**Hand-over after the customer visit: fixed lathe centre, No. 3 Morse**

The customer distributes tooling to jobbing shops that turn and grind long shafts. They need a dead centre: it sits still in the tailstock quill while the work turns on its 60° point. Their present centres score after about two weeks. They want six months between regrinds, and five regrinds of 0.2 mm along the axis.

**Fits**
- Morse 3 socket, ISO 296: 23.825 mm at the gauge plane (the quill's face), taper 0.0502 mm per mm on diameter, 81 mm from gauge plane to tail face.
- A flat-ended tailstock screw, 10 to 12 mm across, pushes the centre out. This happens several times a day and mustn't spoil the fit.
- Work has DIN 332 form A centre holes, A1 to A5: pilots 1 to 5 mm, mouths 2.12 to 10.6 mm.

**Duty**
- 3,000 N thrust with 1,500 N side load on A4 and A5 holes; a tenth of that on smaller ones.
- 1,500 rpm at 500 N thrust, greased. Coolant and swarf all round.
- Point runout to the shank: 0.01 mm at most.

**Room and weight**
- The point reaches 35 to 50 mm out of the quill, also when reground or in a worn socket.
- Nothing outside the quill is wider than 28 mm, so tool and wheel can get past.
- 400 g at most, to stay in their postal class once packed.

**Business**
- 5,000 a year, works cost €15 at most.
- We have lathes, mills, grinders, presses and a welding and brazing bay. We can buy castings, forgings, powder-metal parts, heat treatment, plating and plastics.

---

**1. What the loads ask for**

The worst side load acts at the inner edge of an A4 seat, where the point is 4 mm across. That is 41 mm outside the quill with the reach chosen below.

- Bending at the quill's face: 1,500 N × 41 mm = 62 N·m. On 23.825 mm diameter this gives 46 MPa, which is low for any heat-treated steel.
- Drag of the work: a 60° cone under 3,000 N carries 3,000 / sin 30° = 6,000 N of normal force. With friction 0.1 at the rim of an A5 hole (5.3 mm radius), that is 3.2 N·m.

Strength of the shank is therefore easy. The hard problems are wear at the point, holding the wearing material, and keeping point and shank on one axis.

**2. Only the end of the point is carbide**

- *All hardened steel* is cheapest, but steel rubbing on steel scores, and with swarf about I don't expect it to last six months.
- *Head and cone wholly in carbide* needs about 11.5 cm³, or 168 g. The centre would weigh about 420 g, over the limit, with twelve times the carbide of a small tip. The €15 aim counts against that too.
- *A carbide tip in a steel body* puts the hard material only where the work rubs. I choose this.

The tip is 11 mm across at its seam with the steel. The largest hole is 10.6 mm at the mouth, so every hole runs wholly on carbide. A 10 mm tip would put an A5 hole across the seam. A 14 mm tip of the same proportions would take twice the carbide.

The end is a 0.6 mm flat. It enters the 1 mm pilot of an A1 hole and leaves no sharp carbide to chip.

**3. Holding the tip: a brazed root in a blind pocket**

A shrink fit loses grip as the point warms. Steel grows more than carbide, by about 0.007 mm on 11 mm for 100 °C. The steel wall also thins to nothing at the seam, so it can't squeeze there. Silver brazing fills the clearance and needs no such grip.

- The root is 11 mm across in an 11.15 mm pocket, a gap of 0.075 mm a side. The filler wants 0.05 to 0.10 mm.
- Three pips, 0.075 mm high, keep the same gap under the foot.
- The foot has a 0.6 mm chamfer. A square corner would foul the pocket's 0.5 mm fillet.

Root length follows from the side load. I let the pocket wall take it alone, with peak pressure F/(L·d) × (1 + 6e/L), where L is the straight held length and e the lever from the load to its middle.

| Root | L | Peak pressure |
|---|---|---|
| 4 mm | 3.3 mm | 640 MPa |
| 7 mm | 6.3 mm | 215 MPa |
| 7 mm, after 1 mm of regrinding | 5.3 mm | 285 MPa |

I count on about 500 MPa yield in the nose after brazing, so 4 mm fails and 7 mm passes only on a rigid wall. The real one thins towards the seam: 1 mm below it, the steel is just 0.6 mm thick. The joint must be worked out with that wall, new and reground, and then tested. A longer root costs carbide and brings the brazing heat nearer the taper.

**4. Reach and head**

The point stands 44 mm out of the quill. Taken as a plain 23.825 mm bar, the centre bends about 0.010 mm under full side load. At the 50 mm limit it would bend about 0.016 mm.

The taper runs on 5.5 mm past the gauge plane, up to a head of 24.1 mm. A worn socket can draw the centre in by that much and still grip on taper. Less 1 mm of regrinding, the reach is then 37.5 mm, still above 35.

The head is no wider than the end of the taper, so tools get past and 25 mm bar is enough. A draw-off nut round this head would have under 2 mm of wall within the 28 mm limit, and the tailstock screw does its job.

**5. Grip and release**

The taper's half angle has a tangent of 0.025, well below steel friction of about 0.1, so it holds itself. At full thrust it resists 0.1 × 3,000 N × 11 mm / (0.025 + 0.1) = 26 N·m, eight times the drag. It needs no tang or key.

The screw pushes on a tail step 16 mm across and 6.5 mm long. Its 1.5 mm edge radius leaves a flat 13 mm across, wide enough for the 12 mm screw. Burrs raised there have nearly 1.9 mm of room before they reach the socket wall. A 0.5 mm chamfer leads the taper in.

**6. Body: 42CrMo4, turned from bar**

The steel must be hard at the shank and tough round the pocket. 42CrMo4, bought heat treated to about 30 HRC, allows induction hardening of the shank alone, to about 54 HRC. The pocket stays out of the coil and free of scale.

Turning from bar wastes about a quarter of the steel. At 5,000 a year, in batches, that costs less than forging dies, and a forging would still need every face machined.

Grinding needs a true axis, so the tail has a 60° centre hole, 4.25 mm at the mouth. Its pilot is 3 mm, so that a grinding pin can run through the whole seat.

**7. Tip: pressed and sintered carbide**

The grade has 8% cobalt, for toughness. Ground from 11 mm rod, over a third of the carbide would become dust under a diamond wheel. A pressed blank comes near to shape, pips included, and this volume pays for the die. The shape has no undercut, so it leaves a straight die.

**8. Making**

- *Body:* turn nose, head and pocket; turn centre hole, tail and shank; induction harden and temper the shank.
- *Tip:* press point up, sinter, tumble, grind the root.
- *Stock:* steel and carbide cones keep 0.3 mm on the radius until after brazing. This also gives the pocket's mouth a land while it is turned.
- *Bought:* 25 mm bar, sintered carbide blanks, induction hardening, silver filler discs 10 × 0.5 mm, flux.

**9. Joining, then grinding to one axis**

1. Degrease the body, stand it nose up and flux the pocket.
2. Drop in a filler disc (39 mm³ for a joint of about 29 mm³) and set the tip on it.
3. Heat the nose by induction to about 700 °C. Press the tip down on its pips until the filler has frozen. Filler rises from the floor and drives air and flux out, so the pocket needs no vent. The floor is 28 mm from the gauge plane, but that alone doesn't show that the taper stays hard. Measure its hardness on brazed trial pieces, and chill the shank during brazing if it softens.
4. Cool slowly, wash, and grind the centre hole's seat.
5. Rough the point, then grind taper and head between centres.
6. Finish the point, steel and carbide together, with the shank in a master socket. The last 0.05 mm is for the fine wheel.
7. Blue the taper in a ring gauge, measure runout, oil and cap.

**10. Check against the brief**

| Target | Verdict |
|---|---|
| Morse 3 shank, 81 mm to tail face | Met |
| Holes A1 to A5 | Met; carbide to 11 mm |
| 3,000 N and 1,500 N | Shank, carbide and foot met by calculation: shank 46 MPa in bending plus 7 MPa from thrust; carbide 200 MPa in bending at worst (A1 hole, 150 N × 0.43 mm on a 1.5 mm section) against about 2,000 MPa; foot 3,000 / 75 mm² = 40 MPa. Pocket joint not shown: 285 MPa after regrinding is for a rigid wall, without the thin lip at its mouth; to be worked out with the lip, then tested |
| Reach 35 to 50 mm | Met: 44 mm new, 37.5 mm at worst |
| Width 28 mm | Met: 24.1 mm |
| Mass 400 g | Met: 347 g |
| Five regrinds | Room for them met: 1 mm leaves 5.9 mm of pocket depth. Joint to be tested at that depth |
| Ejection without spoiling the fit | Clearance met; shank wear to be tested |
| 1,500 rpm at 500 N | To be tested; an A5 hole makes about 1,000 N × 0.1 × 4 mm mean radius × 157 rad/s = 60 W of heat |
| Runout 0.01 mm | To be tested on each piece |
| Six months between regrinds, in coolant and swarf | To be tested |
| €15 works cost | Not costed; the small pressed tip, bar stock and single joint serve it, but bought parts and shop hours must be priced before release |

**Trade-offs and open points**
- The steel lip at the seam thins to an edge just where the side load presses hardest. It relies on sound filler behind it. This stays open: if the lip yields, pocket and root must go deeper.
- A void under the foot would leave 3,000 N on three pips, about 700 MPa, and they could dent the floor. Filler must show all round the seam, but that can't reveal a void below. Trial joints must be sectioned, and an ultrasonic check of the foot settled, before release.
- The 3 mm pilot leaves a centre seat only 0.6 mm wide a side, so it must be kept clean for grinding.
- Carbide is brittle. The point mustn't be struck or quenched, and it needs fresh grease for each workpiece. Yet coolant will reach it warm, so the 1,500 rpm test must run with coolant; if the carbide cracks, it needs a tougher grade.

design.py (build123d, millimetres) builds the pieces and their assembly, and ends with product, the parts list, where each made piece names the folder of its shop programs. Its other words: bodies: what moves as one, the first standing still; joins: how the copies of a body hold; order: each copy with the way it comes from, and how far; stands: false if it is held, hung or bolted down; mounted: what a wall, door or bench holds; part_of: the larger machine; yearly: how many are made in a year; spec: the ratings, loads, sizes and flows of such a product.

FILE: design.py
"""MT3 carbide tipped dead centre: a hardened steel body with a brazed carbide point."""
from math import atan, cos, degrees, radians, sin, tan

from build123d import *


# Shank: Morse taper 3, ISO 296 / DIN 228; heights count from the tail face
GAUGE_D = 23.825
GAUGE_Z = 81
TAPER = 0.0502  # on the diameter
TAPER_CHAMFER = 0.5  # leads it into the socket

# Head and point: DIN 806, for the work's 60 degree centre hole (DIN 332)
LENGTH = 125
HEAD_D = 24.1
POINT_ANGLE = 60
APEX_D = 0.6  # a flat in place of the sharp end: the grinder's smallest round
POINT_STOCK = 0.3  # on the radius of steel and carbide, ground off after brazing
POINT_FINISH = 0.05  # the fine wheel's share of it

# Tail step: keeps the ejector's burrs off the socket
TAIL_D = 16
TAIL_L = 6.5
TAIL_R = 1.5
TAIL_FILLET = 0.5

# Centre hole in the tail: the 60 degree seat of DIN 332 A, on which the taper is ground
CENTRE_D = 4.25
PILOT_D = 3  # for the standard's 2: the grinder's smallest bore
PILOT_DEPTH = 5  # to the drill's point
DRILL_ANGLE = 118

# Carbide tip and its pocket
TIP_D = 11
ROOT_L = 7
ROOT_CHAMFER = 0.6  # clears the pocket's corner
POCKET_FILLET = 0.5
BRAZE_GAP = 0.075  # round the root and under its foot; the filler needs 0.05 to 0.1
PIPS = 3  # on the foot
PIP_D = 1.5
PIP_CIRCLE = 7

POINT_SLOPE = tan(radians(POINT_ANGLE / 2))
SMALL_D = GAUGE_D - TAPER * (GAUGE_Z - TAIL_L)
HEAD_Z = GAUGE_Z + (HEAD_D - GAUGE_D) / TAPER
APEX_Z = LENGTH + APEX_D / 2 / POINT_SLOPE
CONE_Z = APEX_Z - HEAD_D / 2 / POINT_SLOPE
POCKET_D = TIP_D + 2 * BRAZE_GAP
MOUTH_Z = APEX_Z - POCKET_D / 2 / POINT_SLOPE
TIP_L = ROOT_L + (TIP_D - APEX_D) / 2 / POINT_SLOPE
FOOT_Z = LENGTH - TIP_L
FLOOR_Z = FOOT_Z - BRAZE_GAP
DRILL_POINT = PILOT_D / 2 / tan(radians(DRILL_ANGLE / 2))


def make_body():
    """Hard shank; taper, head, cone and centre hole are ground, the tail stays as hardened."""
    with BuildPart() as body:
        # Tail step, Morse taper, head and the steel cone, which runs flush into the carbide
        with BuildSketch(Plane.XZ) as section:
            Polygon((0, 0), (TAIL_D / 2, 0), (TAIL_D / 2, TAIL_L), (SMALL_D / 2, TAIL_L),
                    (HEAD_D / 2, HEAD_Z), (HEAD_D / 2, CONE_Z), (POCKET_D / 2, MOUTH_Z),
                    (0, MOUTH_Z), align=None)
            fillet(section.vertices().sort_by_distance((TAIL_D / 2, 0))[0], TAIL_R)
            fillet(section.vertices().sort_by_distance((TAIL_D / 2, TAIL_L))[0], TAIL_FILLET)
            chamfer(section.vertices().sort_by_distance((SMALL_D / 2, TAIL_L))[0], TAPER_CHAMFER)
        revolve(axis=Axis.Z)
        # Pocket for the tip: its floor takes the thrust, its wall the side load
        with Locations((0, 0, MOUTH_Z)):
            Hole(POCKET_D / 2, MOUTH_Z - FLOOR_Z)
        fillet(body.faces().sort_by_distance((0, 0, FLOOR_Z))[0].edges(), POCKET_FILLET)
        # Centre hole
        with Locations(-Plane.XY):
            CounterSinkHole(PILOT_D / 2, CENTRE_D / 2, PILOT_DEPTH - DRILL_POINT, POINT_ANGLE)
        with Locations((0, 0, PILOT_DEPTH - DRILL_POINT / 2)):
            Cone(PILOT_D / 2, 0, DRILL_POINT, mode=Mode.SUBTRACT)
    return body.part


def make_tip():
    """Carbide with 8% cobalt: a plain root under the end of the point."""
    with BuildPart() as tip:
        with BuildSketch(Plane.XZ):
            Polygon((0, 0), (TIP_D / 2, 0), (TIP_D / 2, ROOT_L), (APEX_D / 2, TIP_L),
                    (0, TIP_L), align=None)
        revolve(axis=Axis.Z)
        chamfer(tip.edges().sort_by(Axis.Z)[0], ROOT_CHAMFER)
        # Pips stand on the pocket's floor and leave the filler its gap under the foot
        with Locations(-Plane.XY.offset(-BRAZE_GAP / 2)), PolarLocations(PIP_CIRCLE / 2, PIPS):
            Cone(PIP_D / 2, PIP_D / 2 - BRAZE_GAP, BRAZE_GAP)
    return tip.part


LEAN = atan(TAPER / 2)
LYING = Location((0, 0, SMALL_D / 2 * cos(LEAN) - TAIL_L * sin(LEAN)), (degrees(LEAN) - 90, 0, 0))
AXIS = Vector(0, cos(LEAN), sin(LEAN))

if __name__ == "__main__":
    assembly = Compound(children=[
        LYING * make_body(),  # Body-1
        LYING * Location((0, 0, FOOT_Z)) * make_tip(),  # Tip-1
    ])

product = {
    "name": "MT3 carbide tipped dead centre",
    "yearly": 5000,
    "part_of": "lathe",
    "stands": False,
    "mounted": ["Body-1"],  # in use, wedged in the tailstock's quill
    "pieces": {
        "Body": {"folder": "body", "material": "alloy steel 42CrMo4", "finish": "ground steel"},
        "Tip": {"folder": "tip", "material": "tungsten carbide", "finish": "dark grey ground metal"},
    },
    "bodies": {"centre": ["Body-1", "Tip-1"]},
    # A silver braze by induction at the nose, which leaves the taper hard. A disc of filler,
    # 10 x 0.5, melts under the foot; as a rod pushes the tip down onto its pips, the filler rises
    # and drives air and flux out of the open gap ahead of it. It isn't drawn
    "joins": [["Tip-1", "Body-1", "solder"]],
    "order": [{"put": ["Body-1"]}, {"put": ["Tip-1"], "from": list(AXIS), "travel": 2 * ROOT_L}],
    "spec": {
        "size": [HEAD_D, LENGTH, HEAD_D + (CONE_Z - HEAD_Z) * sin(LEAN)],
        "grams": 347,
        "mates": [["Body-1", "MT3 shank", list(LYING.position + AXIS * GAUGE_Z), list(AXIS)]],
        "loads": [
            {"on": "Tip-1", "newtons": 3000, "way": list(-AXIS)},  # the quill's thrust
            {"on": "Tip-1", "newtons": 1500, "way": [0, 0, -1]},  # the work's weight and the cut
        ],
    },
}
